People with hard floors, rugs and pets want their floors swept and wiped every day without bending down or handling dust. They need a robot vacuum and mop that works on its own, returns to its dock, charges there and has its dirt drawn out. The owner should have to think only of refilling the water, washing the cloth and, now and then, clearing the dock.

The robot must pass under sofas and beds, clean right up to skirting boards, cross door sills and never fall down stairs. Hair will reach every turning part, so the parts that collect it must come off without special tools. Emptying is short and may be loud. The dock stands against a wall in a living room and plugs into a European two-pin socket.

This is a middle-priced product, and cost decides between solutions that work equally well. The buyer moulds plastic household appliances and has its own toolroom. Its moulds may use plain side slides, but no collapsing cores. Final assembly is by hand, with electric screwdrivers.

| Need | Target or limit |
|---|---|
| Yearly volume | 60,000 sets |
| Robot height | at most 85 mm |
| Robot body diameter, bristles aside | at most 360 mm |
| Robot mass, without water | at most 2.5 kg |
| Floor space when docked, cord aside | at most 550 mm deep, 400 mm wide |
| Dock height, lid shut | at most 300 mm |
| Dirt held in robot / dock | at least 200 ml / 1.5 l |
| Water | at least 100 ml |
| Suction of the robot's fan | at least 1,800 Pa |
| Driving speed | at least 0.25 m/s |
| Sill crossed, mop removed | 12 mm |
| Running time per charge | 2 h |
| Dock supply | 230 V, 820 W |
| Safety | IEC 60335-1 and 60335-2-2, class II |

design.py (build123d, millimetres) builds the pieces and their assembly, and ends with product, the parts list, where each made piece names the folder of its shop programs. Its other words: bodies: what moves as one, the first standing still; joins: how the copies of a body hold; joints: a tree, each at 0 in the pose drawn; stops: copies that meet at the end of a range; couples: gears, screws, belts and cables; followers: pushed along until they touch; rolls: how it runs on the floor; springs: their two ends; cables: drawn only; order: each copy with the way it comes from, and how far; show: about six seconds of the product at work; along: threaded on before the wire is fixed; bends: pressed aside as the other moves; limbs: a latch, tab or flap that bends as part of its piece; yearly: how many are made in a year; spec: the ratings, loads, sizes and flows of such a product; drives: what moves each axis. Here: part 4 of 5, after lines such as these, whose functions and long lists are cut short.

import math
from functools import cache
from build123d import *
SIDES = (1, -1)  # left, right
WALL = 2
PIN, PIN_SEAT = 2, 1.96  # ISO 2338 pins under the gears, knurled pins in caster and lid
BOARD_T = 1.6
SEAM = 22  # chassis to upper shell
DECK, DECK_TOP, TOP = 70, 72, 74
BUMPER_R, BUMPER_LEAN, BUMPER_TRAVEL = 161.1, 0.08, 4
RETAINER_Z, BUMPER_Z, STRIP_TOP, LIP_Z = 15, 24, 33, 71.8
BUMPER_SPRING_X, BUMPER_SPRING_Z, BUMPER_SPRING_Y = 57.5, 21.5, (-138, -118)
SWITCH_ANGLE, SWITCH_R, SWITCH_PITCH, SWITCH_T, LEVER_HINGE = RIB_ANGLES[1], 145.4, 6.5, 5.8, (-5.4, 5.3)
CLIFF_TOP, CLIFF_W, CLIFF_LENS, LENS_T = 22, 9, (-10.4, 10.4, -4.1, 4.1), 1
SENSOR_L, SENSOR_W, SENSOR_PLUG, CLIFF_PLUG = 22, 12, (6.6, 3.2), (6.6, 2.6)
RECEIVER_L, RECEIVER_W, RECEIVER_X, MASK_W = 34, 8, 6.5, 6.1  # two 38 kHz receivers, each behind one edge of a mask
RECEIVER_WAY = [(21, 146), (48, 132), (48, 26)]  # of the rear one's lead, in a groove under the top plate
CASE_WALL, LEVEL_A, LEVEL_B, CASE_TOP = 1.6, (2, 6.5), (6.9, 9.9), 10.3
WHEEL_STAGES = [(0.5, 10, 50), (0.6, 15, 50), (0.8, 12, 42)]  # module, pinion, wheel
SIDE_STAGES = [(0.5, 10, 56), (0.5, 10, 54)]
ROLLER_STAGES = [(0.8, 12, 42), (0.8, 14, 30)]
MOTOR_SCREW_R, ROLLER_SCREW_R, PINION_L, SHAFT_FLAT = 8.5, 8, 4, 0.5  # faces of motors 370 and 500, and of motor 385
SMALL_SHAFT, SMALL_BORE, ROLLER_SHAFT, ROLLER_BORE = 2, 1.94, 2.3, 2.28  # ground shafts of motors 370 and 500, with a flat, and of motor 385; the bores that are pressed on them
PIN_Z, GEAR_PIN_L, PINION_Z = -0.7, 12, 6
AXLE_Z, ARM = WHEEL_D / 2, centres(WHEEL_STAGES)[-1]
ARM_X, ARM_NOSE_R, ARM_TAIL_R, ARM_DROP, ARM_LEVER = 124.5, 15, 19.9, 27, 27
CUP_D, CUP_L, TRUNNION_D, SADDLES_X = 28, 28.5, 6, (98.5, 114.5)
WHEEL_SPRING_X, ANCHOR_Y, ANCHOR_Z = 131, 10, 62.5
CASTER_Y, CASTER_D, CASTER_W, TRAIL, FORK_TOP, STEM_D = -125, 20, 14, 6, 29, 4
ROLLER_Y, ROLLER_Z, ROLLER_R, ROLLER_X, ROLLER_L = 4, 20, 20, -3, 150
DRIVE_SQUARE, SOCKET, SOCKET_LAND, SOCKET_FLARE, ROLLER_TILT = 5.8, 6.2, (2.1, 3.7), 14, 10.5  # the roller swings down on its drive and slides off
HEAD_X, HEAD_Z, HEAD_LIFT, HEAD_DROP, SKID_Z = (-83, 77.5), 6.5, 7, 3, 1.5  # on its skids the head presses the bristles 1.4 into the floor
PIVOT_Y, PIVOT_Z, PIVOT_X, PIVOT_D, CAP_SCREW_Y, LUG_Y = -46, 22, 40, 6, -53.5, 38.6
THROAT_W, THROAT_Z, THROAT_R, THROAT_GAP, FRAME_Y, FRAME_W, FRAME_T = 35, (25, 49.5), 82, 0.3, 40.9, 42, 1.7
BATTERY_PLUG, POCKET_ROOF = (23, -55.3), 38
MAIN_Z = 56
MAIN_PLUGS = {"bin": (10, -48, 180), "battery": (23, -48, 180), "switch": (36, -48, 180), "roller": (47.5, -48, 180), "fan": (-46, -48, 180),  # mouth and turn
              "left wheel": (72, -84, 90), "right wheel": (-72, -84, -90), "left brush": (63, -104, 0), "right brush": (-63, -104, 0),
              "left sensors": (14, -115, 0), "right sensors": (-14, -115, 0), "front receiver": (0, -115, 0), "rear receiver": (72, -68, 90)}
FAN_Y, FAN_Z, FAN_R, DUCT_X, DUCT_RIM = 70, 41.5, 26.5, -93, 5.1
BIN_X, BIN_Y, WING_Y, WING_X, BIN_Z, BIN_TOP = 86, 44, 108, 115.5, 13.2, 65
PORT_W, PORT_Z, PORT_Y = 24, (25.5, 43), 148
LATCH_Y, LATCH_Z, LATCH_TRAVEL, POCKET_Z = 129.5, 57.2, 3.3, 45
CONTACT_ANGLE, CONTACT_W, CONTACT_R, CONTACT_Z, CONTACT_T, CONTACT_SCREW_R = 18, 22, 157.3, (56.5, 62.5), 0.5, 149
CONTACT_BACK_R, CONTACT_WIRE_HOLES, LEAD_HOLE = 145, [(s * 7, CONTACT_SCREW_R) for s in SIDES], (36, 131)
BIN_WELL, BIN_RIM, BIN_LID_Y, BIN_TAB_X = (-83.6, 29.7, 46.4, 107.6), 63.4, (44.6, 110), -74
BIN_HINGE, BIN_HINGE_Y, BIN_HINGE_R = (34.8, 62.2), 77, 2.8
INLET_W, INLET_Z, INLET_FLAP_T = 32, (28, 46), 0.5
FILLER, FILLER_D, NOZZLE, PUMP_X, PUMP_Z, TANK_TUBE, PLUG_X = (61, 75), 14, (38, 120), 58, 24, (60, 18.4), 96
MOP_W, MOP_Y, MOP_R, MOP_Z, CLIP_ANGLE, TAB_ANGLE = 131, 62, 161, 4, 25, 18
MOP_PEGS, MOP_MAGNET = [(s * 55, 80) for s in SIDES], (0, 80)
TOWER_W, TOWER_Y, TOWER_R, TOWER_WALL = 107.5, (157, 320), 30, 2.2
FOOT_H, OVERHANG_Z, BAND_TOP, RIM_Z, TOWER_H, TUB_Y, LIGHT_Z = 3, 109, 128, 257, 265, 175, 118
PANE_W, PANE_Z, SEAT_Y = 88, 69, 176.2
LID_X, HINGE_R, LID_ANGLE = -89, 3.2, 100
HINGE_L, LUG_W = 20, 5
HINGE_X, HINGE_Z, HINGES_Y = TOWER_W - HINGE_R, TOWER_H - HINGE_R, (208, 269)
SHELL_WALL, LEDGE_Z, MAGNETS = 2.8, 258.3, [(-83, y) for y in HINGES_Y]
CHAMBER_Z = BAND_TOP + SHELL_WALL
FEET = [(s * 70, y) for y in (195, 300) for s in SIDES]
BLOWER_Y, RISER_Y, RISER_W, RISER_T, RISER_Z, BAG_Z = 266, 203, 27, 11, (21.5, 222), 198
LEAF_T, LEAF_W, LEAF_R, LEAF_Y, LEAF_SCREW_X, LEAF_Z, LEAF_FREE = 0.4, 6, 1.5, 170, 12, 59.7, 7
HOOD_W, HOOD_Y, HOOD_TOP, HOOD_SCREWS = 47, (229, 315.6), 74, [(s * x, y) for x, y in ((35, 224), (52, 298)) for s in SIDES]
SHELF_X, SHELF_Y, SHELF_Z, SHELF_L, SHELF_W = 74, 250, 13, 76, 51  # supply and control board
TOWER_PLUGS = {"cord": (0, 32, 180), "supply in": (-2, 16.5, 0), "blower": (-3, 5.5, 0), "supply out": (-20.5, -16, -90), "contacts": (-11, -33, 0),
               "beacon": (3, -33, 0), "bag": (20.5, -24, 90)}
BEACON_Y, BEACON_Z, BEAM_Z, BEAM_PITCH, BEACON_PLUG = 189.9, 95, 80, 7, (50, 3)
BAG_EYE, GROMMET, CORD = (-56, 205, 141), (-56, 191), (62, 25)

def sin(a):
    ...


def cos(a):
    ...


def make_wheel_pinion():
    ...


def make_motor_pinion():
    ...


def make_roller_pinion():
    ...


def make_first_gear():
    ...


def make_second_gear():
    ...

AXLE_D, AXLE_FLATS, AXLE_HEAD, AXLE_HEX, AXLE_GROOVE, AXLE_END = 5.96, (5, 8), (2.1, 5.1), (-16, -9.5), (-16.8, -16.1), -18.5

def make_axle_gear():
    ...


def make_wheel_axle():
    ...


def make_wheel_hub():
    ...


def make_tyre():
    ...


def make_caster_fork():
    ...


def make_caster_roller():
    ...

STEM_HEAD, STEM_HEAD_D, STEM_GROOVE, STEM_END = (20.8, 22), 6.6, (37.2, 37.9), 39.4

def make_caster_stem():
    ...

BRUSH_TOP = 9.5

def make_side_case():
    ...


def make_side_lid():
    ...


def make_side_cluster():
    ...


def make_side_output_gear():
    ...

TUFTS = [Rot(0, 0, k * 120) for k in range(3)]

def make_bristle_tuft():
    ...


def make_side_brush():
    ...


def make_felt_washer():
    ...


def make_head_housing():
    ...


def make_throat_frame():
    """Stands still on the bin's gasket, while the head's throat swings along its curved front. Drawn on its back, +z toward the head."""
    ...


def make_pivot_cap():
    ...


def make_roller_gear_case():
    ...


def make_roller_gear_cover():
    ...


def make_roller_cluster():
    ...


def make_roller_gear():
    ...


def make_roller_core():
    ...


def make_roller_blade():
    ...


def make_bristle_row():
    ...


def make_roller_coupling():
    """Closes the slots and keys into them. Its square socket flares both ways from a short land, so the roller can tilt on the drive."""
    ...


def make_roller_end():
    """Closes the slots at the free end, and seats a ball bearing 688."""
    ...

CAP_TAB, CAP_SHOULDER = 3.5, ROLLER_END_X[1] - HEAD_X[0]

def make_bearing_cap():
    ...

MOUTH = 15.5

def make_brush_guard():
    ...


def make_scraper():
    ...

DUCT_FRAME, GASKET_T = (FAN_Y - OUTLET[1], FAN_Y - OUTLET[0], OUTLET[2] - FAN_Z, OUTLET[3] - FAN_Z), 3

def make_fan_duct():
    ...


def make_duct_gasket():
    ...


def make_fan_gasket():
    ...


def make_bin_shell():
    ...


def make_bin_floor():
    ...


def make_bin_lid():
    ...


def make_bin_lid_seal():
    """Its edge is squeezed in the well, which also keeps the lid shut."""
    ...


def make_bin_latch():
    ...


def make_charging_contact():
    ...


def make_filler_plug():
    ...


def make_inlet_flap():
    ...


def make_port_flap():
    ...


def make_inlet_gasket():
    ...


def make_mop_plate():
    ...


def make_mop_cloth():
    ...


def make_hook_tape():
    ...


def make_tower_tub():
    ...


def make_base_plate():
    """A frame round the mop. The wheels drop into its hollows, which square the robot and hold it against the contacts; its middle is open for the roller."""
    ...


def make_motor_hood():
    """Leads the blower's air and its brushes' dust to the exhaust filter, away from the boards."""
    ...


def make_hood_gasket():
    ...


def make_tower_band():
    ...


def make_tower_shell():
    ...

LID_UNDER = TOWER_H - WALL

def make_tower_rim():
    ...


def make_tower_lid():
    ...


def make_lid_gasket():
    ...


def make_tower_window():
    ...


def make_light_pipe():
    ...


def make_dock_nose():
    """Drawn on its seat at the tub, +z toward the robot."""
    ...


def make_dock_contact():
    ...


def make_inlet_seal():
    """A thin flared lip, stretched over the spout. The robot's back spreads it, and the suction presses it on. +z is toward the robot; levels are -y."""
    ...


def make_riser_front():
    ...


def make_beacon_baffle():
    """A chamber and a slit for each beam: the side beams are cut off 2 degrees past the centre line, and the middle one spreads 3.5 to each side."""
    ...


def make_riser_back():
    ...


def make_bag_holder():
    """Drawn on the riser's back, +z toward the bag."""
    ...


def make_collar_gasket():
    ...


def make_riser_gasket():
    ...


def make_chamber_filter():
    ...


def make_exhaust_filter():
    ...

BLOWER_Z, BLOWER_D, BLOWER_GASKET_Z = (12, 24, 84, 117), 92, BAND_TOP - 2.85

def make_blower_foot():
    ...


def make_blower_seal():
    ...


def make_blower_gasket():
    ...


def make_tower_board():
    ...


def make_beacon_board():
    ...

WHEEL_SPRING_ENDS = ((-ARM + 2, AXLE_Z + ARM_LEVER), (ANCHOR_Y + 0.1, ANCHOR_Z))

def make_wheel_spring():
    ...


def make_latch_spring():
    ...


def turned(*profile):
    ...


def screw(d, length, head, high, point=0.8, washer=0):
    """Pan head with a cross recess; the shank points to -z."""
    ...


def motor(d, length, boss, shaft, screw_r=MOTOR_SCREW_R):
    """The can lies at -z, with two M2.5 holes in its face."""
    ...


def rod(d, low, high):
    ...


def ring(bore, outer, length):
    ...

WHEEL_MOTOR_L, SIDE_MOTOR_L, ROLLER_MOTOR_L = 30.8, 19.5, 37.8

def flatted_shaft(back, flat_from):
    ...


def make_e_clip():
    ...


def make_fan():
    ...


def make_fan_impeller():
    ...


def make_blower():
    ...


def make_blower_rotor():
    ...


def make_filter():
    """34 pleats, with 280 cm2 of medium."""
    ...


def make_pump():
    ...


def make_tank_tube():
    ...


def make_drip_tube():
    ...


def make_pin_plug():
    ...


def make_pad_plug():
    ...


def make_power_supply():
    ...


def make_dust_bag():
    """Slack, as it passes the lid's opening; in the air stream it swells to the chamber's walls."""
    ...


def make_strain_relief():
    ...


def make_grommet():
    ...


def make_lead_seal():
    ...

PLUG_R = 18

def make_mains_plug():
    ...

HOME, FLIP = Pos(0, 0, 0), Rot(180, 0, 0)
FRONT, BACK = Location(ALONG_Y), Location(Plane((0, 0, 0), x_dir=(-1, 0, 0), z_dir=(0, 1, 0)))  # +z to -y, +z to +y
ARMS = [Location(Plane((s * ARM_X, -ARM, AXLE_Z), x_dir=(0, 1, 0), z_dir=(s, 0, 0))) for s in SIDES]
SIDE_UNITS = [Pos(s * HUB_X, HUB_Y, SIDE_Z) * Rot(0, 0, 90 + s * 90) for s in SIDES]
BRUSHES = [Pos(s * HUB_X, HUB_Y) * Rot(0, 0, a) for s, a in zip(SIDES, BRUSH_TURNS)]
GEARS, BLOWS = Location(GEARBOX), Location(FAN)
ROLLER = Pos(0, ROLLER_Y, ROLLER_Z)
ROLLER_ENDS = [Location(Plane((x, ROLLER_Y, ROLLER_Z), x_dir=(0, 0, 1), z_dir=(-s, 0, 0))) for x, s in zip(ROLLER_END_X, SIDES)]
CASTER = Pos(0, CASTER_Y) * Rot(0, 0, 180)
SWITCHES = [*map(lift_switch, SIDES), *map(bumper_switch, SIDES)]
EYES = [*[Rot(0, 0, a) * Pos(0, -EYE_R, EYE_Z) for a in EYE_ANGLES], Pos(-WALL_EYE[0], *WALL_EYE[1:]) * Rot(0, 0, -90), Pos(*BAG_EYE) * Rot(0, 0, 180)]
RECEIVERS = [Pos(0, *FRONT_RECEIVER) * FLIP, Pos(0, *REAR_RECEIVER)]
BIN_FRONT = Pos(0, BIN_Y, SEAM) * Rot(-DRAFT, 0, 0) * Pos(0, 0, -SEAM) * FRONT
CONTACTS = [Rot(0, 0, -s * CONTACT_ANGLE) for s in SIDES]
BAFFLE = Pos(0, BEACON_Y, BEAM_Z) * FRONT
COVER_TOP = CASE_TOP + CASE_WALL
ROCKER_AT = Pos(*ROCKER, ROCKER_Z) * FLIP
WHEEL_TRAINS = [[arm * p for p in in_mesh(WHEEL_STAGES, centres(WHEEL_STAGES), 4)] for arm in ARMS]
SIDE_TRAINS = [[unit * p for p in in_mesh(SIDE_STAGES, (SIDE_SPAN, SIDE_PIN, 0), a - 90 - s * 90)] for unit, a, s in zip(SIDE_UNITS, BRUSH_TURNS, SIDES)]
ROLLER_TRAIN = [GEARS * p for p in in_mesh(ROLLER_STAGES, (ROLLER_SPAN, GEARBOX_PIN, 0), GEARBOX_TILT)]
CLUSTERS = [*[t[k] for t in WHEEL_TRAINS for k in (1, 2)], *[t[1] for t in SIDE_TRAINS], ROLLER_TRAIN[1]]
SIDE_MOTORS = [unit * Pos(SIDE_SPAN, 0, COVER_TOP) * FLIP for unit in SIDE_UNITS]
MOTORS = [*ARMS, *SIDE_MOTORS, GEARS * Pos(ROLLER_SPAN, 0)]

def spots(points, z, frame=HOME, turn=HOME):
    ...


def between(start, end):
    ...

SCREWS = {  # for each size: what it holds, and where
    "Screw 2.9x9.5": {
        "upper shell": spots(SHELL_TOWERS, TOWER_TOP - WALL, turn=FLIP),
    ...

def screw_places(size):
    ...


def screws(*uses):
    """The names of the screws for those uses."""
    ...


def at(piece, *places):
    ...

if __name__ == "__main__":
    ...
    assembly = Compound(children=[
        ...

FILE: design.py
        *at(make_wheel_pinion(), *[t[0] * Pos(0, 0, LEVEL_A[0]) for t in WHEEL_TRAINS]),  # Wheel pinion
        *at(make_motor_pinion(), *[t[0] * Pos(0, 0, PINION_Z) for t in SIDE_TRAINS]),  # Motor pinion
        *at(make_first_gear(), *[t[1] for t in WHEEL_TRAINS]),  # First gear
        *at(make_second_gear(), *[t[2] for t in WHEEL_TRAINS]),  # Second gear
        *at(make_axle_gear(), *[t[3] for t in WHEEL_TRAINS]),  # Axle gear
        *at(make_wheel_axle(), *[t[3] for t in WHEEL_TRAINS]),  # Wheel axle
        *at(make_wheel_hub(), *[t[3] for t in WHEEL_TRAINS]),  # Wheel hub
        *at(make_tyre(), *[t[3] for t in WHEEL_TRAINS]),  # Tyre
        *at(ring(6, 10, 10), *[arm * Pos(ARM, 0, -8) for arm in ARMS]),  # Axle bush
        *at(rod(PIN, 0, GEAR_PIN_L), *[place * Pos(0, 0, PIN_Z) for place in CLUSTERS]),  # Gear pin
        *at(make_e_clip(), *[arm * Pos(ARM, 0, AXLE_HEX[0] - 0.75) for arm in ARMS], CASTER * Pos(0, 0, STEM_GROOVE[0] + 0.05)),  # E-clip
        *at(make_wheel_spring(), *[between(*[(s * WHEEL_SPRING_X, *end) for end in WHEEL_SPRING_ENDS]) for s in SIDES]),  # Wheel spring
        CASTER * make_caster_fork(),  # Caster fork-1
        CASTER * make_caster_stem(),  # Caster stem-1
        CASTER * Pos(TRAIL, 0, CASTER_D / 2) * FRONT * make_caster_roller(),  # Caster roller-1
        CASTER * Pos(TRAIL, 10, CASTER_D / 2) * FRONT * rod(PIN, 0, 20),  # Caster pin-1
        *at(make_side_case(), *SIDE_UNITS),  # Side gear case
        *at(make_side_lid(), *SIDE_UNITS),  # Side gear lid
        *at(motor(32, SIDE_MOTOR_L, 6.4, SMALL_SHAFT), *SIDE_MOTORS),  # Side brush motor
        *at(flatted_shaft(-SIDE_MOTOR_L, COVER_TOP - PINION_Z - PINION_L), *[t[0] * Pos(0, 0, COVER_TOP) * FLIP for t in SIDE_TRAINS]),  # Side motor shaft
        *at(make_side_cluster(), *[t[1] for t in SIDE_TRAINS]),  # Side cluster gear
        *at(make_side_output_gear(), *[t[2] for t in SIDE_TRAINS]),  # Side output gear
        *at(make_felt_washer(), *[brush * Pos(0, 0, BRUSH_TOP) for brush in BRUSHES]),  # Felt washer
        *at(make_side_brush(), *BRUSHES),  # Side brush
        *at(make_bristle_tuft(), *[brush * tuft for brush in BRUSHES for tuft in TUFTS]),  # Bristle tuft
        HOME * make_head_housing(),  # Head housing-1
        Pos(0, FRAME_Y) * FRONT * make_throat_frame(),  # Throat frame-1
        *at(make_pivot_cap(), *[Pos(s * (PIVOT_X + 3.7), CAP_SCREW_Y, PIVOT_Z + PIVOT_D / 2 + 1.2) * Rot(0, 90 - s * 90, 0) * Pos(0, 0, -1) for s in SIDES]),  # Pivot cap
        GEARS * make_roller_gear_case(),  # Roller gear case-1
        GEARS * make_roller_gear_cover(),  # Roller gear cover-1
        MOTORS[4] * motor(27.7, ROLLER_MOTOR_L, 10, ROLLER_SHAFT, ROLLER_SCREW_R),  # Roller motor-1
        MOTORS[4] * rod(ROLLER_SHAFT, -ROLLER_MOTOR_L, 10),  # Roller motor shaft-1
        ROLLER_TRAIN[0] * Pos(0, 0, PINION_Z) * make_roller_pinion(),  # Roller pinion-1
        ROLLER_TRAIN[1] * make_roller_cluster(),  # Roller cluster gear-1
        ROLLER_TRAIN[2] * make_roller_gear(),  # Roller gear-1
        *at(ring(8, 10.6, 5), GEARS * Pos(0, 0, -5), ROLLER_ENDS[1]),  # Bearing inner ring
        *at(ring(10.7, 16, 5), GEARS * Pos(0, 0, -5), ROLLER_ENDS[1]),  # Bearing outer ring
        ROLLER * make_roller_core(),  # Roller core-1
        ROLLER_ENDS[0] * make_roller_coupling(),  # Roller coupling-1
        ROLLER_ENDS[1] * make_roller_end(),  # Roller end-1
        *at(make_roller_blade(), ROLLER * Rot(90, 0, 0), ROLLER * Rot(270, 0, 0)),  # Roller blade
        *at(make_bristle_row(), ROLLER, ROLLER * FLIP),  # Bristle row
        ROLLER_ENDS[1] * Pos(0, 0, -CAP_SHOULDER) * make_bearing_cap(),  # Bearing cap-1
        HOME * make_brush_guard(),  # Brush guard-1
        Pos(ROLLER_X, ROLLER_Y + MOUTH + 1, HEAD_Z - WALL) * make_scraper(),  # Scraper-1
        BLOWS * make_fan_duct(),  # Fan duct-1
        BLOWS * Pos(0, 0, -DUCT_RIM - GASKET_T) * make_duct_gasket(),  # Duct gasket-1
        BLOWS * Pos(0, 0, WALL) * make_fan_gasket(),  # Fan gasket-1
        BLOWS * make_fan(),  # Suction fan-1
        BLOWS * make_fan_impeller(),  # Fan impeller-1
        Pos(PLUG_X, 0) * make_pin_plug(),  # Spring-pin plug-1
        HOME * make_bin_shell(),  # Bin shell-1
        HOME * make_bin_floor(),  # Bin floor-1
        HOME * make_bin_lid(),  # Bin lid-1
        Pos(0, 0, BIN_RIM - GASKET_T) * make_bin_lid_seal(),  # Bin lid seal-1
        Pos(*LEAD_HOLE, CONTACT_Z[1]) * make_lead_seal(),  # Lead seal-1
        HOME * make_bin_latch(),  # Bin latch-1
        Pos(0, LATCH_Y, POCKET_Z) * make_latch_spring(),  # Latch spring-1
        *at(make_charging_contact(), *CONTACTS),  # Charging contact
        Pos(PLUG_X, 0) * make_pad_plug(),  # Pad plug-1
        Pos(*FILLER, BIN_TOP - WALL) * make_filler_plug(),  # Filler plug-1
        BIN_FRONT * Pos(0, 0, -WALL - INLET_FLAP_T) * make_inlet_flap(),  # Inlet flap-1
        BIN_FRONT * make_inlet_gasket(),  # Inlet gasket-1
        Pos(0, PORT_Y + 1) * FRONT * make_port_flap(),  # Port flap-1
        HOME * make_filter(),  # Pleated filter-1
        HOME * make_pump(),  # Water pump-1
        HOME * make_tank_tube(),  # Tank tube-1
        HOME * make_drip_tube(),  # Drip tube-1
        HOME * make_mop_plate(),  # Mop plate-1
        *at(make_hook_tape(), *spots([(0, 80), (0, 105)], MOP_Z - 1)),  # Hook tape
        HOME * make_mop_cloth(),  # Mop cloth-1
        HOME * make_tower_tub(),  # Tower tub-1
        HOME * make_base_plate(),  # Base plate-1
        HOME * make_motor_hood(),  # Motor hood-1
        Pos(0, BLOWER_Y, HOOD_TOP - WALL - 4) * make_hood_gasket(),  # Hood gasket-1
        HOME * make_tower_band(),  # Tower band-1
        HOME * make_tower_shell(),  # Tower shell-1
        HOME * make_tower_rim(),  # Tower rim-1
        HOME * make_tower_lid(),  # Tower lid-1
        Pos(0, 0, LEDGE_Z) * make_lid_gasket(),  # Lid gasket-1
        *at(rod(PIN, 0, HINGE_L), *[Pos(x, y - HINGE_L / 2, z) * BACK for x, z, y in [*[(HINGE_X, HINGE_Z, y) for y in HINGES_Y], (*BIN_HINGE, BIN_HINGE_Y)]]),  # Hinge pin
        *at(rod(6, 0, 3), *spots(MAGNETS, LEDGE_Z - 1.5), *spots(MAGNETS, LID_UNDER - 3), Pos(*MOP_MAGNET, BIN_Z), Pos(*MOP_MAGNET, BIN_Z - 3)),  # Magnet
        Pos(0, SEAT_Y) * FRONT * make_tower_window(),  # Tower window-1
        Pos(0, TOWER_Y[0] + 0.8, LIGHT_Z) * BACK * make_light_pipe(),  # Light pipe-1
        Pos(0, SEAT_Y) * FRONT * make_dock_nose(),  # Dock nose-1
        *at(make_dock_contact(), Pos(0, 0, LEAF_Z), Pos(0, 0, LEAF_Z) * Rot(0, 180, 0)),  # Dock contact
        FRONT * make_inlet_seal(),  # Inlet seal-1
        Pos(0, RISER_Y) * FRONT * make_riser_front(),  # Riser front-1
        Pos(0, RISER_Y) * FRONT * make_riser_back(),  # Riser back-1
        Pos(0, RISER_Y, CHAMBER_Z) * make_riser_gasket(),  # Riser gasket-1
        Pos(0, RISER_Y + RISER_T) * BACK * make_bag_holder(),  # Bag holder-1
        Pos(0, RISER_Y + RISER_T + WALL, BAG_Z) * BACK * make_collar_gasket(),  # Collar gasket-1
        Pos(*GROMMET, CHAMBER_Z) * make_grommet(),  # Grommet-1
        HOME * make_dust_bag(),  # Dust bag-1
        Pos(0, BLOWER_Y, CHAMBER_Z) * make_chamber_filter(),  # Chamber filter-1
        Pos(0, 315.9, FOOT_H + TOWER_WALL) * FRONT * make_exhaust_filter(),  # Exhaust filter-1
        Pos(0, BLOWER_Y) * make_blower(),  # Blower-1
        Pos(0, BLOWER_Y) * make_blower_rotor(),  # Blower rotor-1
        Pos(0, BLOWER_Y) * make_blower_foot(),  # Blower foot-1
        Pos(0, BLOWER_Y) * make_blower_seal(),  # Blower seal-1
        Pos(0, BLOWER_Y, BLOWER_GASKET_Z) * make_blower_gasket(),  # Blower gasket-1
        Pos(-SHELF_X, SHELF_Y, SHELF_Z) * make_power_supply(),  # Power supply-1
        Pos(SHELF_X, SHELF_Y, SHELF_Z) * make_tower_board(),  # Tower board-1
        Pos(0, BEACON_Y + BOARD_T, BEACON_Z) * FRONT * make_beacon_board(),  # Beacon board-1
        BAFFLE * make_beacon_baffle(),  # Beacon baffle-1
        Pos(CORD[0], 318.15, CORD[1]) * BACK * make_strain_relief(),  # Strain relief-1
        Pos(-45, 345, PLUG_R) * Rot(0, 90, 0) * make_mains_plug(),  # Mains plug-1
        *at(turned((0, -FOOT_H), (5.05, -FOOT_H), (6, 0), (0, 0)), *spots(FEET, FOOT_H)),  # Rubber foot
        *at(screw(2.9, 9.5, 5.5, 2.4), *screw_places("Screw 2.9x9.5")),  # Screw 2.9x9.5
        *at(screw(2.6, 10, 4.9, 2.15), *screw_places("Screw 2.6x10")),  # Screw 2.6x10
        *at(screw(2.6, 8, 4.9, 2.15), *screw_places("Screw 2.6x8")),  # Screw 2.6x8
        *at(screw(2.2, 6.5, 4.2, 1.8), *screw_places("Screw 2.2x6.5")),  # Screw 2.2x6.5
        *at(screw(2.6, 8, 4.9, 2.4, washer=10), *screw_places("Flange screw")),  # Flange screw
        *at(screw(2.5, 4, 5, 2.1, 0.12), *screw_places("Motor screw")),  # Motor screw
    ])


# ---------------------------------------------------------------- the product

X, Y, Z = [1, 0, 0], [0, 1, 0], [0, 0, 1]
NX, NY, NZ = [-1, 0, 0], [0, -1, 0], [0, 0, -1]
HANDS = [("left", 1, 1), ("right", 2, -1)]  # name, number of the copy, side
MATT, GLOSS, SMOKE, INSIDE = "#262628 plastic", "#0b0b0d glossy plastic", "#101014 glossy plastic", "#303033 plastic"


def made(name, material, finish, **more):
    return {name: {"folder": name.lower().replace(" ", "_"), "material": material, "finish": finish, **more}}


def bought(name, what, material=None, finish=None, grams=None, **more):
    return {name: {"bought": what, **{k: v for k, v in dict(material=material, finish=finish, grams=grams).items() if v}, **more}}


def bought_motor(can, shaft, what, grams, shaft_grams, screw_r=MOTOR_SCREW_R):
    holes = [{"male": False, "d": 2.5, "pitch": 0.45, "from": [0, s * screw_r, 0], "to": [0, s * screw_r, -3.5]} for s in SIDES]
    return bought(can, what, "steel", "zinc steel", grams, threads=holes) | bought(shaft, what, "steel", "steel", shaft_grams)


def one(*names):
    return [f"{name}-1" for name in names]


def each(name, *numbers):
    return [f"{name}-{k}" for k in numbers]


def spot(place, *point):
    return [round(v, 3) for v in (place * Pos(*point)).position]


def hinge(name, on, point, axis, **more):
    return {"name": name, "type": "hinge", "on": on, "moves": name, "at": list(point), "axis": axis, **more}


def slide(name, on, point, axis, travel, **more):
    return {"name": name, "type": "slide", "on": on, "moves": name, "at": list(point), "axis": axis, "range": [0, travel], **more}


def put(copies, way=None, travel=60, **more):
    return {"put": [copies] if isinstance(copies, str) else copies, **({"from": way, "travel": travel} if way else {}), **more}


def group(name, *steps):
    return {"group": name, "steps": list(steps)}


def lead(d, colour, *runs):
    """A cable through runs of (body, point, point, ...); at each point it heads from the one before toward the one after."""
    marks = [(run[0], Vector(point)) for run in runs for point in run[1:]]
    heading = lambda k: (marks[min(k + 1, len(marks) - 1)][1] - marks[max(k - 1, 0)][1]).normalized()
    return {"d": d, "finish": f"{colour} plastic", "through": [[body, [round(v, 2) for v in point], [round(v, 3) for v in heading(k)]] for k, (body, point) in enumerate(marks)]}


def pair(d, body, terminals, *runs, apart=Z, colours=("red", "black")):
    """Two wires, each from its terminal, side by side along one way."""
    beside = lambda s: [(run[0], *[Vector(point) + Vector(apart) * 0.55 * d * s for point in run[1:]]) for run in runs]
    return [lead(d, colour, (body, terminal), *beside(s)) for colour, terminal, s in zip(colours, terminals, SIDES)]


def gear_couples(stages, joints, copies):
    """Each shaft follows the next one toward the output. copies: (pinion, wheel) of each stage."""
    return [{"follows": joints[k], "drive": joints[k + 1], "ratio": -large / small, "between": list(copies[k])} for k, (_, small, large) in enumerate(stages)][::-1]


SWITCH = "lever microswitch 12.8 x 6.5 x 5.8, solder pins, 30 V 1 A, 0.5 N"
ROCKER_SWITCH = "snap-in rocker switch 21 x 15 for a 2 mm panel, 1-pole, 24 V 10 A"
KNURLED_PIN = "knurled pin 2 x 20"
SUCTION_FAN = "brushless motor with centrifugal blower, 14.4 V 25 W, 18000 rpm, 2000 Pa, with driver and speed signal"
BLOWER = "vacuum blower with universal motor 230 V 800 W, 30000 rpm, class II, with thermal cut-out and suppression"

pieces = {  # the gaskets are of soft polyurethane foam, 0.04 MPa at a third of squeeze; the tower lid's is extra soft, 0.015 MPa
    **made("Chassis", "ABS", MATT), **made("Upper shell", "ABS", MATT), **made("Top plate", "PC", GLOSS),
    **made("Control bezel", "ABS", "#85878b plastic"), **made("Control cap", "PC", "#1b1b1e glossy plastic"), **made("Touch spring", "phosphor bronze", "bronze"),
    **made("Main board", "FR4", "green circuit board"), **made("Sensor board", "FR4", "green circuit board"), **made("Cliff board", "FR4", "green circuit board"),
    **made("Receiver board", "FR4", "green circuit board"), **made("Rear pane", "PC", SMOKE),
    **made("Battery cover", "ABS", MATT), **made("Battery pad", "foam", "dark grey foam"), **made("Sensor rack", "ABS", INSIDE), **made("Cliff lens", "PC", SMOKE),
    **made("Bumper", "ABS", MATT), **made("Bumper window", "PC", SMOKE), **made("Bumper strip", "rubber EPDM", "#1d1d1f rubber"), **made("Bumper retainer", "ABS", MATT),
    **made("Bumper spring", "spring steel", "steel"), **made("Wheel spring", "spring steel", "steel"), **made("Latch spring", "stainless steel 304", "stainless steel"),
    **made("Wheel housing left", "ABS", INSIDE), **made("Wheel housing right", "ABS", INSIDE), **made("Wheel arm left", "PA6-GF30", INSIDE), **made("Wheel arm right", "PA6-GF30", INSIDE),
    **made("Arm cover", "PA6-GF30", INSIDE), **made("Wheel pinion", "PA6", "#e6dfc8 plastic"), **made("Motor pinion", "acetal (POM)", "white plastic"), **made("First gear", "acetal (POM)", "white plastic"),
    **made("Second gear", "PA6", "#e6dfc8 plastic"), **made("Axle gear", "acetal (POM)", "white plastic"), **made("Wheel axle", "cold-heading steel C10C", "zinc steel"),
    **made("Wheel hub", "ABS", MATT), **made("Tyre", "TPE", "#39393b rubber"),
    **made("Caster fork", "acetal (POM)", MATT), **made("Caster stem", "cold-heading steel C10C", "zinc steel"), **made("Caster roller", "PA6", MATT),
    **made("Side gear case", "PA6-GF30", INSIDE), **made("Side gear lid", "PA6-GF30", INSIDE), **made("Side cluster gear", "PA6", "#e6dfc8 plastic"),
    **made("Side output gear", "acetal (POM)", "white plastic"), **made("Felt washer", "felt", "grey felt"), **made("Side brush", "TPU", "#1d1d1f rubber"),
    **made("Head housing", "ABS", INSIDE), **made("Throat frame", "ABS", INSIDE), **made("Pivot cap", "acetal (POM)", "white plastic"), **made("Roller gear case", "ABS", INSIDE), **made("Roller gear cover", "ABS", INSIDE),
    **made("Roller pinion", "brass C360", "brass"), **made("Roller cluster gear", "PA6", "#e6dfc8 plastic"), **made("Roller gear", "acetal (POM)", "white plastic"),
    **made("Roller core", "ABS", "#55575b plastic"), **made("Roller coupling", "ABS", "#55575b plastic"), **made("Roller end", "ABS", "#55575b plastic"), **made("Roller blade", "rubber EPDM", "#55575b rubber"),
    **made("Bearing cap", "acetal (POM)", "#55575b plastic"), **made("Brush guard", "ABS", MATT), **made("Scraper", "rubber EPDM", "#55575b rubber"),
    **made("Fan duct", "ABS", INSIDE), **made("Duct gasket", "foam", "dark grey foam"), **made("Fan gasket", "foam", "dark grey foam"),
    **made("Bin shell", "ABS", "#222226 glossy plastic"), **made("Bin floor", "ABS", MATT), **made("Bin latch", "acetal (POM)", GLOSS),
    **made("Bin lid", "ABS", "#222226 glossy plastic"), **made("Bin lid seal", "foam", "dark grey foam"),
    **made("Charging contact", "brass C260", "nickel"), **made("Filler plug", "silicone", "grey rubber"), **made("Inlet flap", "rubber EPDM", "black rubber"),
    **made("Port flap", "rubber EPDM", "black rubber"), **made("Inlet gasket", "foam", "dark grey foam"),
    **made("Mop plate", "ABS", "#c9cacc plastic"), **made("Mop cloth", "felt", "#e8e8e8 cloth"),
    **made("Tower tub", "ABS V0", MATT), **made("Tower band", "ABS V0", MATT), **made("Tower shell", "ABS V0", MATT), **made("Tower rim", "ABS V0", GLOSS),
    **made("Tower lid", "ABS", "#2b2b2d glossy plastic"), **made("Lid gasket", "foam", "dark grey foam"), **made("Tower window", "PC", SMOKE), **made("Light pipe", "PC", "#cfe0ff plastic"),
    **made("Dock nose", "ABS", MATT), **made("Dock contact", "phosphor bronze", "nickel", flexible=True), **made("Inlet seal", "silicone", "black rubber"),
    **made("Base plate", "ABS", MATT), **made("Motor hood", "ABS V0", INSIDE), **made("Hood gasket", "foam", "dark grey foam"), **made("Beacon baffle", "ABS", INSIDE),
    **made("Riser front", "ABS", INSIDE), **made("Riser back", "ABS", INSIDE), **made("Riser gasket", "foam", "dark grey foam"), **made("Bag holder", "ABS", "#55575b plastic"),

    **made("Chamber filter", "foam", "grey foam"), **made("Exhaust filter", "foam", "grey foam"), **made("Blower foot", "rubber EPDM", "black rubber"),
    **made("Blower seal", "rubber EPDM", "black rubber"), **made("Blower gasket", "foam", "dark grey foam"), **made("Collar gasket", "foam", "dark grey foam"),
    **made("Tower board", "FR4", "green circuit board"), **made("Beacon board", "FR4", "green circuit board"),
    **bought("Battery", "lithium-ion battery pack, four 18650 cells, 14.4 V 3.5 Ah, with protection board and thermistor", "cells", "#1f6fd0 plastic", 205),
    **bought("Battery plug", "Micro-Fit 3.0 snap-in panel socket with its plug, 3 poles, 8.5 A", "pa66", "black plastic", 2),
    **bought("Power switch", ROCKER_SWITCH, "pa66", "black plastic", 3), **bought("Power rocker", ROCKER_SWITCH, "pa66", "red plastic", 1),
    **bought("Microswitch", SWITCH, "pbt", "black plastic", 0.5), **bought("Microswitch lever", SWITCH, "stainless steel 301", "stainless steel", 0.1),
    **bought_motor("Wheel motor", "Wheel motor shaft", "brushed DC motor 370, 12 V, 6000 rpm, 0.005 N m, with magnetic encoder and suppression capacitors", 56, 2),
    **bought_motor("Side brush motor", "Side motor shaft", "brushed DC motor 500, 12 V, 5200 rpm, 0.0015 N m, with D-shaft and suppression capacitors", 44, 0.7),
    **bought_motor("Roller motor", "Roller motor shaft", "brushed DC motor 385, 12 V, 9500 rpm, 0.008 N m, with suppression capacitors", 74, 1.5, ROLLER_SCREW_R),
    **bought("Suction fan", SUCTION_FAN, "pbt", "black plastic", 75), **bought("Fan impeller", SUCTION_FAN, "pbt", "white plastic", 30),
    **bought("Blower", BLOWER, "steel", "zinc steel", 620), **bought("Blower rotor", BLOWER, "steel", "aluminium", 260),
    **bought("Water pump", "miniature diaphragm pump 12 V 0.8 W, with check valves and suppression capacitor", "pbt", "white plastic", 14),
    **bought("Tank tube", "silicone tube 2 x 4", "silicone", "#dfe6ea rubber", tube=4), **bought("Drip tube", "silicone tube 2 x 4, short", "silicone", "#dfe6ea rubber", tube=4),
    **bought("Pleated filter", "pleated HEPA filter cartridge with mesh, 96 x 45 x 10", "PP", "white plastic", 14),
    **bought("Spring-pin plug", "spring-pin connector, 4 poles, 2 A", "pbt", "black plastic", 1), **bought("Pad plug", "target connector, 4 pads, 2 A", "pbt", "black plastic", 1),
    **bought("Bristle tuft", "nylon bristle tuft, 57 long", "PA6", "#2a2a2c plastic", 0.3, flexible=True), **bought("Bristle row", "nylon bristle strip with T-foot, 135 long", "PA6", "#2a2a2c plastic", 2),
    **bought("Hook tape", "hook-and-loop tape, 20 wide: self-adhesive hook side, sew-on loop side", "fabric", "white cloth", 2),
    **bought("Dust bag", "nonwoven dust bag 2 l with card collar", "fabric", "white cloth", 30),
    **bought("Power supply", "open frame power supply 230 V to 19 V, 1 A, 19 W, class II, with fuse", "circuit board", "green circuit board", 65),
    **bought("Grommet", "slit sealing grommet, hole 7, cable 1.6", "silicone", "black rubber", 0.3),
    **bought("Lead seal", "two-wire sealing grommet, hole 5, wires 1.2", "silicone", "black rubber", 0.1),
    **bought("Strain relief", "strain relief bushing, hole 10 x 9, round cord 5", "pa6", "black plastic", 1),
    **bought("Mains plug", "mains plug CEE 7/17 10 A on 1.5 m cord 2 x 0.75 mm2", "pvc", "black plastic", 90),
    **bought("Axle bush", "sintered bronze bush 6 x 10 x 10", "sintered bronze", "bronze", 3.3),
    **bought("Bearing inner ring", "BEARING 688"), **bought("Bearing outer ring", "BEARING 688"),
    **bought("Gear pin", "ISO2338 2x12"), **bought("Caster pin", KNURLED_PIN, "steel", "zinc steel", 0.5), **bought("Hinge pin", KNURLED_PIN, "steel", "zinc steel", 0.5), **bought("E-clip", "DIN6799 3.2"),
    **bought("Magnet", "MAGNET 6x3"), **bought("Rubber foot", "FOOT 12x3"), **bought("Motor screw", "ISO7045 M2.5x4"),
    **{size: {"bought": size.replace("Screw", "TAPPING")} for size in SCREWS if size.startswith("Screw")},
    **bought("Flange screw", "thread-forming flange screw 2.6 x 8", "steel", "zinc steel", 0.9, threads=[{"male": True, "d": 2.6, "pitch": -1.17, "from": [0, 0, 0], "to": [0, 0, -8]}]),
}

bodies = {
    "chassis": one("Chassis"),
    "power rocker": one("Power rocker"),
    "bumper": one("Bumper", "Bumper window", "Bumper strip", "Bumper retainer") + screws("retainer"),
    "caster swivel": one("Caster fork", "Caster stem", "Caster pin") + ["E-clip-3"],
    "caster roller": one("Caster roller"),
    "brush head": one("Head housing", "Roller gear case", "Roller gear cover", "Roller motor", "Bearing cap", "Brush guard", "Scraper")
    + ["Gear pin-7", "Bearing outer ring-1", "Bearing inner ring-2"] + screws("gearbox", "gearbox cover", "motor 5"),
    "roller": one("Roller gear", "Roller core", "Roller coupling", "Roller end") + ["Bearing inner ring-1", "Bearing outer ring-2"] + each("Roller blade", 1, 2) + each("Bristle row", 1, 2),
    "roller cluster": one("Roller cluster gear"),
    "roller rotor": one("Roller motor shaft", "Roller pinion"),
    "fan": one("Fan impeller"),
    "bin": one("Bin shell", "Bin floor", "Pad plug", "Filler plug", "Inlet flap", "Inlet gasket", "Port flap", "Pleated filter", "Water pump", "Tank tube", "Drip tube",
               "Mop plate", "Mop cloth", "Latch spring", "Lead seal") + ["Hinge pin-3"] + each("Magnet", 5, 6) + each("Charging contact", 1, 2) + each("Hook tape", 1, 2) + screws("contacts", "latch"),
    "bin lid": one("Bin lid", "Bin lid seal"),
    "bin latch": one("Bin latch"),
    "tower": one("Tower tub", "Tower band", "Tower shell", "Tower rim", "Lid gasket", "Tower window", "Light pipe", "Dock nose", "Inlet seal", "Riser front", "Riser back",
                 "Riser gasket", "Bag holder", "Dust bag", "Chamber filter", "Exhaust filter", "Blower", "Blower foot", "Blower seal", "Power supply", "Tower board", "Beacon board",
                 "Strain relief", "Mains plug", "Blower gasket", "Collar gasket", "Grommet", "Base plate", "Motor hood", "Hood gasket", "Beacon baffle")
    + ["Sensor board-7"] + each("Magnet", 1, 2) + each("Hinge pin", 1, 2) + each("Dock contact", 1, 2) + each("Rubber foot", 1, 2, 3, 4)
    + screws("band", "tower shell", "shelf", "beacon", "riser", "nose", "bag eye", "bag holder", "leaves", "hood", "base plate"),
    "lid": one("Tower lid") + each("Magnet", 3, 4),
    "blower": one("Blower rotor"),
}

joins = [[f"{a}-1", f"{b}-1", how] for a, b, how in [  # the welds are ultrasonic; glue is adhesive film under plates, windows and foam
    ("Top plate", "Upper shell", "glue"), ("Control bezel", "Upper shell", "glue"), ("Control cap", "Upper shell", "glue"), ("Battery pad", "Battery cover", "glue"),
    ("Power switch", "Chassis", "snap"), ("Battery plug", "Chassis", "snap"), ("Spring-pin plug", "Chassis", "glue"), ("Bumper window", "Bumper", "glue"), ("Bumper strip", "Bumper", "glue"),
    ("Caster stem", "Caster fork", "press"), ("Caster pin", "Caster fork", "press"), ("Roller pinion", "Roller motor shaft", "press"),
    ("Roller coupling", "Roller core", "glue"), ("Roller end", "Roller core", "glue"), ("Rear pane", "Upper shell", "glue"), ("Bin lid seal", "Bin lid", "glue"), ("Lead seal", "Bin shell", "press"),
    ("Bearing outer ring", "Roller gear case", "press"), ("Bearing inner ring", "Roller gear", "press"), ("Brush guard", "Head housing", "snap"), ("Scraper", "Brush guard", "glue"),
    ("Duct gasket", "Fan duct", "glue"), ("Fan gasket", "Fan duct", "glue"), ("Bin floor", "Bin shell", "weld"), ("Filler plug", "Bin shell", "press"),
    ("Inlet flap", "Bin shell", "glue"), ("Port flap", "Bin shell", "glue"), ("Inlet gasket", "Bin shell", "glue"), ("Pleated filter", "Bin shell", "press"),
    ("Water pump", "Bin floor", "glue"), ("Pad plug", "Bin shell", "glue"), ("Tank tube", "Water pump", "press"), ("Drip tube", "Water pump", "press"), ("Drip tube", "Bin floor", "press"),
    ("Tank tube", "Bin floor", "press"), ("Hood gasket", "Motor hood", "glue"),
    ("Mop plate", "Bin floor", "snap"), ("Tower rim", "Tower shell", "weld"), ("Lid gasket", "Tower rim", "glue"), ("Blower gasket", "Blower seal", "glue"), ("Grommet", "Tower shell", "press"),
    ("Tower window", "Tower tub", "glue"), ("Light pipe", "Tower band", "glue"), ("Inlet seal", "Riser front", "press"), ("Riser back", "Riser front", "weld"),
    ("Riser gasket", "Tower shell", "glue"), ("Collar gasket", "Bag holder", "glue"), ("Dust bag", "Bag holder", "rests"), ("Chamber filter", "Tower shell", "rests"),
    ("Exhaust filter", "Tower tub", "rests"),  # the foam is also wedged between two ribs
    ("Blower foot", "Tower tub", "press"), ("Blower", "Blower foot", "press"), ("Blower seal", "Blower", "press"), ("Strain relief", "Tower tub", "snap")]]
joins += [["Bearing outer ring-2", "Roller end-1", "press"], ["Bearing inner ring-2", "Bearing cap-1", "press"], ["Receiver board-2", "Upper shell-1", "glue"], ["Hinge pin-3", "Bin shell-1", "press"],
          ["Magnet-5", "Bin floor-1", "glue"], ["Magnet-6", "Mop plate-1", "glue"], ["Magnet-6", "Magnet-5", "magnet"]]
joins += [[c, host, how] for copies, host, how in [
    (each("Touch spring", 1, 2), "Main board-1", "solder"), (each("Cliff lens", 1, 2, 3, 4), "Chassis-1", "glue"), (each("Microswitch", 3, 4), "Sensor rack-1", "press"),
    (each("Hook tape", 1, 2), "Mop plate-1", "glue"),
    (each("Hook tape", 1, 2), "Mop cloth-1", "sew"),  # only the loop side is sewn on, so the cloth peels off for washing; both sides are one piece
    (each("Magnet", 1, 2), "Tower rim-1", "glue"), (each("Magnet", 3, 4), "Tower lid-1", "glue"),
    (each("Hinge pin", 1, 2), "Tower rim-1", "press"), (each("Rubber foot", 1, 2, 3, 4), "Tower tub-1", "glue")] for c in copies]

joints = [
    hinge("power rocker", "chassis", spot(ROCKER_AT, 0, 0, 0.4), NY, range=[0, 22], holds_by=one("Power switch", "Power rocker")),
    slide("bumper", "chassis", (0, -130, RETAINER_Z + 3), Y, BUMPER_TRAVEL),  # it also floats sideways in its diamond slots, and trips the switch of the side that is hit
    hinge("caster swivel", "chassis", (0, CASTER_Y, FORK_TOP + 4), Z),
    hinge("caster roller", "caster swivel", spot(CASTER, TRAIL, 0, CASTER_D / 2), Y),
    hinge("brush head", "chassis", (0, PIVOT_Y, PIVOT_Z), X, range=[-HEAD_DROP, HEAD_LIFT], holds_by="load", lifted=True),  # it floats: its weight presses the brush on the floor, and carpet lifts it
    *[hinge(name, "brush head", spot(place, 0, 0, 5), X) for name, place in zip(("roller rotor", "roller cluster", "roller"), ROLLER_TRAIN)],
    hinge("fan", "chassis", spot(BLOWS, 0, 0, 20), X),
    slide("tower", "chassis", (0, PORT_Y + 10, sum(PORT_Z) / 2), Y, 500, comes_out=True),  # two separate appliances: the robot finds the beams with its front receivers, turns, and reverses in on its rear ones
    slide("bin", "chassis", (0, 80, BIN_Z), Y, 125, comes_out=True, after={"tower": 500, "bin latch": LATCH_TRAVEL}),
    slide("bin latch", "bin", (0, LATCH_Y, LATCH_Z - 4), NZ, LATCH_TRAVEL),
    hinge("bin lid", "bin", (BIN_HINGE[0], BIN_HINGE_Y, BIN_HINGE[1]), Y, range=[0, LID_ANGLE], holds_by=one("Bin lid seal", "Bin shell"), after={"tower": 500, "bin latch": LATCH_TRAVEL, "bin": 125}),
    hinge("lid", "tower", (HINGE_X, sum(HINGES_Y) / 2, HINGE_Z), Y, range=[0, LID_ANGLE], holds_by="hand"),  # two pairs of magnets hold it shut, and open it leans on its stop
    hinge("blower", "tower", (0, BLOWER_Y, BLOWER_Z[1]), Z),
]
stops = [{"joint": joint, "at": value, "between": one(a, b)} for joint, value, a, b in [
    ("bumper", 0, "Bumper retainer", "Chassis"), ("bumper", BUMPER_TRAVEL, "Bumper retainer", "Chassis"), ("bumper", BUMPER_TRAVEL, "Bumper", "Top plate"),
    ("brush head", -HEAD_DROP, "Head housing", "Chassis"), ("bin lid", 0, "Bin lid", "Bin shell"), ("bin lid", LID_ANGLE, "Bin lid", "Bin shell"),
    ("brush head", HEAD_LIFT, "Head housing", "Upper shell"), ("bin latch", LATCH_TRAVEL, "Bin latch", "Bin shell"), ("lid", 0, "Tower lid", "Tower rim"), ("lid", LID_ANGLE, "Tower lid", "Tower rim")]]
stops += [{"joint": "bin latch", "at": 0, "between": ["Bin latch-1", *screws("latch")]}]
couples = gear_couples(ROLLER_STAGES, ("roller rotor", "roller cluster", "roller"), (one("Roller pinion", "Roller cluster gear"), one("Roller cluster gear", "Roller gear")))
drives = [
    {"joint": "roller", "by": one("Roller motor", "Roller motor shaft"), "rated": 0.048, "peak": 0.2, "speed": 6600},
    {"joint": "fan", "by": one("Suction fan", "Fan impeller"), "rated": 0.01, "peak": 0.02, "speed": 108000},
    {"joint": "blower", "by": one("Blower", "Blower rotor"), "rated": 0.15, "peak": 0.3, "speed": 180000},
]
springs = [{"copy": "Latch spring-1", "from": ["bin", [0, LATCH_Y, POCKET_Z]], "to": ["bin latch", [0, LATCH_Y, LATCH_Z - WALL]]}]
followers, benches = [], []

for hand, k, s in HANDS:
    arm, case, housing, out, inward = f"{hand} arm", f"Wheel arm {hand}-1", f"Wheel housing {hand}-1", [s, 0, 0], [-s, 0, 0]
    wheel_joints = [f"{hand} {name}" for name in ("wheel rotor", "first gear", "second gear", "wheel")]
    brush_joints = [f"{hand} {name}" for name in ("brush rotor", "brush cluster", "side brush")]
    own = lambda *names: [f"{name}-{k}" for name in names]
    pins, tufts = each("Gear pin", 2 * k - 1, 2 * k), each("Bristle tuft", 3 * k - 2, 3 * k - 1, 3 * k)
    side_pinion, side_pin, bumper_lever = f"Motor pinion-{k}", f"Gear pin-{k + 4}", f"Microswitch lever-{k + 2}"
    bodies |= {arm: [case, *own("Arm cover", "Wheel motor", "Axle bush"), *pins, *screws(f"arm cover {k}", f"motor {k}")],
               **dict(zip(wheel_joints, (own("Wheel motor shaft", "Wheel pinion"), own("First gear"), own("Second gear"), own("Axle gear", "Wheel axle", "Wheel hub", "Tyre", "E-clip")))),
               **dict(zip(brush_joints, (own("Side motor shaft") + [side_pinion], own("Side cluster gear"), own("Side output gear", "Side brush", "Felt washer") + tufts + screws(f"brush {k}")))),
               f"{hand} lift switch": own("Microswitch lever"), f"{hand} bumper switch": [bumper_lever]}
    joins += [[*own("Wheel pinion", "Wheel motor shaft"), "press"], [side_pinion, *own("Side motor shaft"), "press"], [*own("Axle bush"), case, "press"],
              [*own("Tyre", "Wheel hub"), "overmould"], [*own("Microswitch"), housing, "press"], *[[*own("Side brush"), tuft, "overmould"] for tuft in tufts]]
    joints += [hinge(arm, "chassis", (s * sum(SADDLES_X) / 2, -ARM, AXLE_Z), NX, range=[0, ARM_DROP], lifted=True, after={"tower": 500}),
               *[hinge(name, arm, spot(place, 0, 0, 4), X) for name, place in zip(wheel_joints, WHEEL_TRAINS[k - 1])],
               *[hinge(name, "chassis", spot(place, 0, 0, 4), [0, 0, -s]) for name, place in zip(brush_joints, SIDE_TRAINS[k - 1])],
               hinge(f"{hand} lift switch", "chassis", spot(SWITCHES[k - 1], *LEVER_HINGE, SWITCH_T / 2), [0, 0, s], range=[0, 10.5]),
               hinge(f"{hand} bumper switch", "chassis", spot(SWITCHES[k + 1], *LEVER_HINGE, SWITCH_T / 2), NZ, range=[0, 10.5])]
    stops += [{"joint": arm, "at": value, "between": [case, housing]} for value in (0, ARM_DROP)]
    followers += [{"joint": f"{hand} lift switch", "between": [*own("Microswitch lever"), case], "toward": -1}, {"joint": f"{hand} bumper switch", "between": [bumper_lever, "Bumper-1"], "toward": -1}]
    couples += gear_couples(WHEEL_STAGES, wheel_joints, (own("Wheel pinion", "First gear"), own("First gear", "Second gear"), own("Second gear", "Axle gear")))
    couples += gear_couples(SIDE_STAGES, brush_joints, ([side_pinion, *own("Side cluster gear")], own("Side cluster gear", "Side output gear")))
    drives += [{"joint": wheel_joints[-1], "by": own("Wheel motor", "Wheel motor shaft"), "rated": 0.2, "peak": 0.5, "speed": 510},
               {"joint": brush_joints[-1], "by": own("Side brush motor", "Side motor shaft"), "rated": 0.03, "peak": 0.1, "speed": 900}]
    springs += [{"copy": f"Wheel spring-{k}", "from": [arm, [s * WHEEL_SPRING_X, *WHEEL_SPRING_ENDS[0]]], "to": ["chassis", [s * WHEEL_SPRING_X, *WHEEL_SPRING_ENDS[1]]]},
                {"copy": f"Bumper spring-{k}", "from": ["bumper", [s * BUMPER_SPRING_X, BUMPER_SPRING_Y[0], BUMPER_SPRING_Z]], "to": ["chassis", [s * BUMPER_SPRING_X, BUMPER_SPRING_Y[1], BUMPER_SPRING_Z]]}]
    benches += [
        group(f"{hand} wheel", put(own("Wheel hub")), put(own("Tyre"), in_place="poured")),  # injection moulded over the hub
        group(f"{hand} drive", put(case), put(own("Axle bush"), inward), put(own("Wheel motor", "Wheel motor shaft"), inward), put(screws(f"motor {k}") + pins, out, 40),
              put(own("Wheel pinion", "Wheel axle"), out), put(own("First gear", "Axle gear"), out, 40), put(own("Second gear"), out, 40), put(own("Arm cover"), out, 40),
              put(screws(f"arm cover {k}"), out, 40), put(f"@{hand} wheel", inward), put(own("E-clip"), path=[[0, -8, 0], [-s * 40, 0, 0]])),
        group(f"{hand} brush motor", put(own("Side gear lid")), put(own("Side brush motor", "Side motor shaft"), Z), put(screws(f"motor {k + 2}") + [side_pinion], NZ, 30)),
        group(f"{hand} brush gears", put(own("Side gear case")), put([side_pin, *own("Side output gear")], Z, 40), put(own("Side cluster gear"), Z, 40), put(f"@{hand} brush motor", Z)),
        group(f"{hand} brush", put(tufts), put(own("Side brush"), in_place="poured")),  # injection moulded over the tufts' roots
    ]

order = [
    *benches,
    group("caster", put("Caster fork-1"), put("Caster stem-1", NZ), put("Caster roller-1", NZ), put("Caster pin-1", Y, 40)),
    group("roller", put("Roller core-1"), put("Roller coupling-1", X, 30), put(each("Bristle row", 1, 2) + each("Roller blade", 1, 2), NX, 150), put("Roller end-1", NX, 30),
          put(["Bearing outer ring-2", "Bearing inner ring-2"], NX, 30), put("Bearing cap-1", NX, 30)),
    group("gearbox", put("Roller gear case-1"), put(one("Bearing outer ring", "Bearing inner ring"), NX, 30), put(one("Roller motor", "Roller motor shaft"), NX),
          put(screws("motor 5") + ["Gear pin-7", "Roller gear-1", "Roller pinion-1"], X, 40), put("Roller cluster gear-1", X, 40), put("Roller gear cover-1", X, 40), put(screws("gearbox cover"), X, 40)),
    group("guard", put("Brush guard-1"), put("Scraper-1", NZ, 20)),
    group("head", put("Head housing-1"), put("@gearbox", X, 80), put(screws("gearbox"), X, 40)),
    group("fan", put("Fan duct-1"), put("Duct gasket-1", X, 20), put("Fan gasket-1", NX, 30), put(one("Suction fan", "Fan impeller"), NX), put(screws("fan"), NX)),
    group("bumper", put("Bumper-1"), put("Bumper window-1", NY, 180), put("Bumper strip-1", NY, 180)),
    group("top", put("Upper shell-1"), put("Receiver board-1", NZ, 30), put(screws("front receiver"), NZ, 30), put("Receiver board-2", Z, 20), put("Rear pane-1", Y, 20),
          put(one("Control cap", "Top plate"), Z, 20), put("Control bezel-1", Z, 20)),
    group("battery cover", put("Battery cover-1"), put("Battery pad-1", Z, 20)),
    group("pump", put("Water pump-1"), put("Drip tube-1", NX, 30)),
    group("tank floor", put("Bin floor-1"), put("Magnet-5", NZ, 20), put("@pump", Z, 40), put("Tank tube-1", in_place="threaded")),
    group("bin lid", put("Bin lid-1"), put("Bin lid seal-1", NZ, 20)),
    group("mop", put("Mop plate-1"), put("Magnet-6", Z, 20), put(each("Hook tape", 1, 2), NZ, 20), put("Mop cloth-1", NZ, 20)),
    group("bin", put("Bin shell-1"), put("Inlet flap-1", path=[[0, 3, 0], [0, 0, -60]]), put("Pad plug-1", NZ, 30), put("@tank floor", NZ, 40), put("Port flap-1", Y, 30),
          put("Inlet gasket-1", NY, 20), put(one("Pleated filter", "Filler plug", "Latch spring", "Lead seal") + each("Charging contact", 1, 2), Z, 40), put("Bin latch-1", Z, 40),
          put(screws("contacts", "latch"), Z, 40), put("@bin lid", Z, 30), put("Hinge pin-3", NY)),
    group("riser", put("Riser front-1"), put("Riser back-1", Y, 30), put("Beacon board-1", NY), put("Beacon baffle-1", NY), put(screws("beacon"), NY)),
    group("hood", put("Motor hood-1"), put("Hood gasket-1", NZ, 80)),
    group("nose", put("Dock nose-1"), put(each("Dock contact", 1, 2), Y, 40), put(screws("leaves"), Y, 30)),
    group("band", put("Tower band-1"), put("Light pipe-1", path=[[0, 8, 0], [0, 0, 30]])),
    group("blower", put(one("Blower", "Blower rotor")), put("Blower foot-1", NZ, 30), put("Blower seal-1", Z, 30), put("Blower gasket-1", Z, 20)),
    group("lid", put("Tower lid-1"), put(each("Magnet", 3, 4), NZ, 20)),
    group("chamber", put("Tower shell-1"), put("Tower rim-1", Z, 20), put(each("Magnet", 1, 2) + one("Lid gasket", "Riser gasket", "Grommet", "Chamber filter") + ["Sensor board-7"], Z, 140),
          put(screws("bag eye"), Z, 140)),
    group("holder", put("Bag holder-1"), put("Collar gasket-1", Y, 20)),
    group("tower", put("Tower tub-1"), put(each("Rubber foot", 1, 2, 3, 4) + one("Base plate"), NZ, 20), put(screws("base plate"), Z, 120),
          put("@riser", path=[[0, 21, 0], [0, 0, 120]]), put(screws("riser"), Z, 230), put("Exhaust filter-1", Z, 230), put("@hood", Z, 230), put(screws("hood"), Z, 230),
          put(one("Power supply", "Tower board"), Z, 230), put(screws("shelf"), Z, 230), put("Strain relief-1", Y, 30), put("Mains plug-1", Y, 30),
          put("@nose", NY), put(screws("nose"), NY), put("Inlet seal-1", NY, 40), put("Tower window-1", NY), put("@blower", Z, 230), put("@band", Z, 130), put(screws("band"), Z, 130),
          put("@chamber", Z, 130), put(screws("tower shell"), Z, 150), put("@holder", path=[[0, 6, 0], [0, 0, 120]]), put(screws("bag holder"), Z, 120),
          put("Dust bag-1", Z, 140), put("@lid", Z, 30), put("Hinge pin-1", NY, 70), put("Hinge pin-2", Y, 70)),
    put("Chassis-1"), put(each("Cliff lens", 1, 2, 3, 4) + ["@caster"], NZ), put(one("Power switch", "Power rocker"), NZ, 30), put("E-clip-3", path=[[10, 0, 0], [0, 0, 40]]),
    put(each("Cliff board", 1, 2, 3, 4) + one("Bumper retainer", "Spring-pin plug", "Battery plug"), Z), put(screws("cliffs", "guides"), Z), put(each("Bumper spring", 1, 2), Z),
    put(["@left brush gears", "@right brush gears"], Z), put(screws("side unit 1", "side unit 2"), Z), put(["@head", "@fan"], Z, 80), put("Throat frame-1", Z, 80),
    put(each("Pivot cap", 1, 2), path=[[0, -4, 0], [0, 0, 60]]), put(screws("pivot caps"), Z),
    put(["@left drive", "@right drive"], Z, 80), put(one("Wheel housing left", "Wheel housing right"), Z), put(screws("housings"), Z), put(each("Wheel spring", 1, 2), Z, 30),
    put("Sensor rack-1", Z), put(screws("rack", "rack ends"), Z), put(each("Sensor board", 1, 2, 3, 4, 5, 6), Z, 40), put(screws("eyes"), Z, 40),
    *[put([f"Microswitch-{k}", f"Microswitch lever-{k}"], Z, 40) for k in (1, 2, 3, 4)],
    put("Main board-1", Z, 30), put(screws("main board") + each("Touch spring", 1, 2), Z, 30), put("@bin", Y, 140), put("@top", Z), put(screws("upper shell"), NZ),
    put("@bumper", NY, 200), put(screws("retainer"), NZ, 40), put("Battery-1", NZ), put("@battery cover", NZ, 30), put(screws("battery cover"), NZ, 30),
    put("@roller", turn={"at": spot(ROLLER_ENDS[0], 0, 0, sum(SOCKET_LAND) / 2), "axis": NY, "angle": ROLLER_TILT}, path=[[-8.5, 0, 0], [0, 0, -50]]), put("@guard", NZ, 40),  # as its owner changes it
    put(each("Felt washer", 1, 2), NZ, 20), put(["@left brush", "@right brush"], NZ, 20), put(screws("brush 1", "brush 2"), NZ, 20), put("@mop", NZ, 40), put("@tower", Y, 60),
]

PLUG_Z = MAIN_Z + BOARD_T + 2.6


def into(name, reach=6, depth=1.5):
    """The last stretch of a cable, straight into its socket on the main board."""
    x, y, turn = MAIN_PLUGS[name]
    return [(x + out * sin(turn), y - out * cos(turn), PLUG_Z) for out in (reach, -depth)]


def up_from(name, height, across=0):
    """A point over a socket on the tower board."""
    x, y, turn = TOWER_PLUGS[name]
    return SHELF_X + x + across * cos(turn), SHELF_Y + y + across * sin(turn), SHELF_Z + BOARD_T + height


def eye_lead(place):
    return spot(place, SENSOR_PLUG[0], SENSOR_PLUG[1] - 1.3, BOARD_T + 4.2)


def cliff_lead(place):
    return spot(place, CLIFF_PLUG[0], 0, CLIFF_TOP + BOARD_T + 4.2)


def receiver_lead(place):
    return spot(place, RECEIVER_L / 2 - 1, 0, BOARD_T + 1.6)


def along(points, z, count=28):
    way = FilletPolyline(*points, radius=10)
    return [(way @ (k / count)) + Vector(0, 0, z) for k in range(count + 1)]


# Rails
#   Battery 14.4 V, 4.5 A running and 8.3 A with all drives jammed, through an 8 A slow fuse and the power switch, which cuts every drive: wheel motors (a DRV8871 each, limited to 1 A,
#     5-core cables with the encoders), roller (DRV8870, limited to 3.3 A, VH plug), side brushes and pump (a MOSFET each, pulsed to 12 V; the pump behind a 0.2 A resettable fuse), fan (own driver; four wires, with PWM and speed).
#   3.3 V, 0.5 A, from the main board's converter, which the battery or the dock feeds through a diode each: controller, gyroscope, radio, encoders, lift and bumper switches,
#     six eyes and four cliff sensors (4-core leads, left and right harness), front and rear beacon receivers (4-core leads).
#   Mains 230 V, 3.6 A, through a 6.3 A fuse on the tower board: blower (16 A relay, with snubber and varistor) and power supply.
#   19 V, 1 A, from the power supply: tower board, dock contacts (resettable fuse, and a MOSFET that is off while the blower runs), bin contacts, spring-pin plug, charger on the main board.
#   5 V, 0.3 A, from the tower board's converter: its controller and relay, beacon board (6-core cable), bag sensor (4-core lead).
cables = [
    *[lead(d, colour, ("chassis", *[(BATTERY_PLUG[0] + across, y, z) for y, z in way]))
      for d, colour, across in ((1.8, "red", 3), (1, "yellow", 0), (1.8, "black", -3))
      for way in ([(-64.7, 17.2), (-58, 17.5), (BATTERY_PLUG[1], POCKET_ROOF - 15)],
                  [(BATTERY_PLUG[1], POCKET_ROOF + 7), (-51, 50.5), (-43, 51), (-38.5, 55.5), *[point[1:] for point in into("battery", 4)]])],
    *pair(1.8, "chassis", [spot(ROCKER_AT, x, 0, -19.5) for x in (0, 7)], ("chassis", (110, 48, 46), (98, 35, 59), (97, -10, 62), (80, -30, 63), (47, -33, 63), *into("switch"))),
    *pair(1.6, "brush head", [spot(MOTORS[4], s * 11.1, 0, -ROLLER_MOTOR_L - 2.5) for s in SIDES], ("chassis", (27, -28, 47), (27, -27, 57), (40, -31, 62), *into("roller", depth=7)), apart=Y),
    lead(2.6, "grey", ("chassis", (PLUG_X, WING_Y - 5, SEAM + 2), (PLUG_X, 97, SEAM + 2.3), (PLUG_X, 86, 29), (97, 55, 50), (95, 28, 57), (94, -4, 60), (74, -21, 63), (24, -26, 62), *into("bin", 9))),
    *[wire for x, d, colours in ((-101, 1.4, ("red", "black")), (-99, 1, ("blue", "yellow"))) for wire in pair(
        d, "chassis", [(x, FAN_Y - FAN_R, 50 + s) for s in SIDES], ("chassis", (x + 1, 30, 52), (x + 3, -10, 60), (-78, x + 72, 61), (-57, x + 69, 61), *into("fan", 8)), colours=colours)],
    lead(1.6, "grey", ("chassis", eye_lead(EYES[5]), (-134, -38, 67), (-108, -50, 66), (-95, -85, 63), (-80, -108, 62), (-45, -121, 61), (-22, -126, 60), *into("right sensors", 5))),
    lead(1.6, "grey", ("chassis", eye_lead(EYES[0]), (7, -136, 55.5), (9, -130, 56.5), (13, -125, 59.5), *into("left sensors", 5))),
    lead(1.6, "grey", ("chassis", receiver_lead(RECEIVERS[0]), (22, -138, 60), (25, -133, 61.5), (20, -128.5, 63), (6, -127, 62), *into("front receiver", 5))),
    lead(1.6, "grey", ("chassis", receiver_lead(RECEIVERS[1]), *along(RECEIVER_WAY, DECK + 0.6)[:-1], (48, 27, 70.2), (48.5, 22.5, 67), (54, 12, 64), (76, -22, 65), (87, -46, 63), (87, -63, 61), *into("rear receiver", 7))),
    *pair(1.2, "bin", [(PUMP_X + 30, NOZZLE[1] + s * 2, PUMP_Z + 6) for s in SIDES], ("bin", (93, 120, 28), (PLUG_X - 3, 116, SEAM + 2), (PLUG_X - 3, WING_Y + 5, SEAM + 2))),
    lead(1.2, "red", ("bin", spot(CONTACTS[0], *CONTACT_WIRE_HOLES[1], 63.2), (38, 139, 64.2), (36.2, 133.6, 64.6), *[(LEAD_HOLE[0], LEAD_HOLE[1] + 1, z) for z in (63, 60, 57)], (44, 132, 50), (85, 121, 43),
                      (PLUG_X, 118, 29), (PLUG_X, WING_Y + 5, SEAM + 2))),
    lead(1.2, "black", ("bin", spot(CONTACTS[1], *CONTACT_WIRE_HOLES[0], 63.2), (-36, 134, 63.4), (-29, 122.5, 63.4), *[(x, 120.6, 63.3) for x in (-22, -12, 12, 22)], (30, 122, 63.6), (35.4, 128, 64.6),
                        *[(LEAD_HOLE[0], LEAD_HOLE[1] - 1, z) for z in (63, 60, 57)], (44, 130, 50), (85, 119, 43), (PLUG_X + 1.5, 118, 29), (PLUG_X + 1.5, WING_Y + 5, SEAM + 2))),
    lead(5, "black", ("tower", (5, 345, PLUG_R), (38, 345, 21), (CORD[0], 326, CORD[1]), (CORD[0], 318, CORD[1]), (CORD[0], 308, CORD[1]))),
    *pair(2, "tower", [up_from("cord", 10, -s * 4) for s in SIDES], ("tower", (72, 284, 35), (66, 294, 35), (CORD[0], 302, 26), (CORD[0], 308, CORD[1])), apart=X, colours=("brown", "blue")),
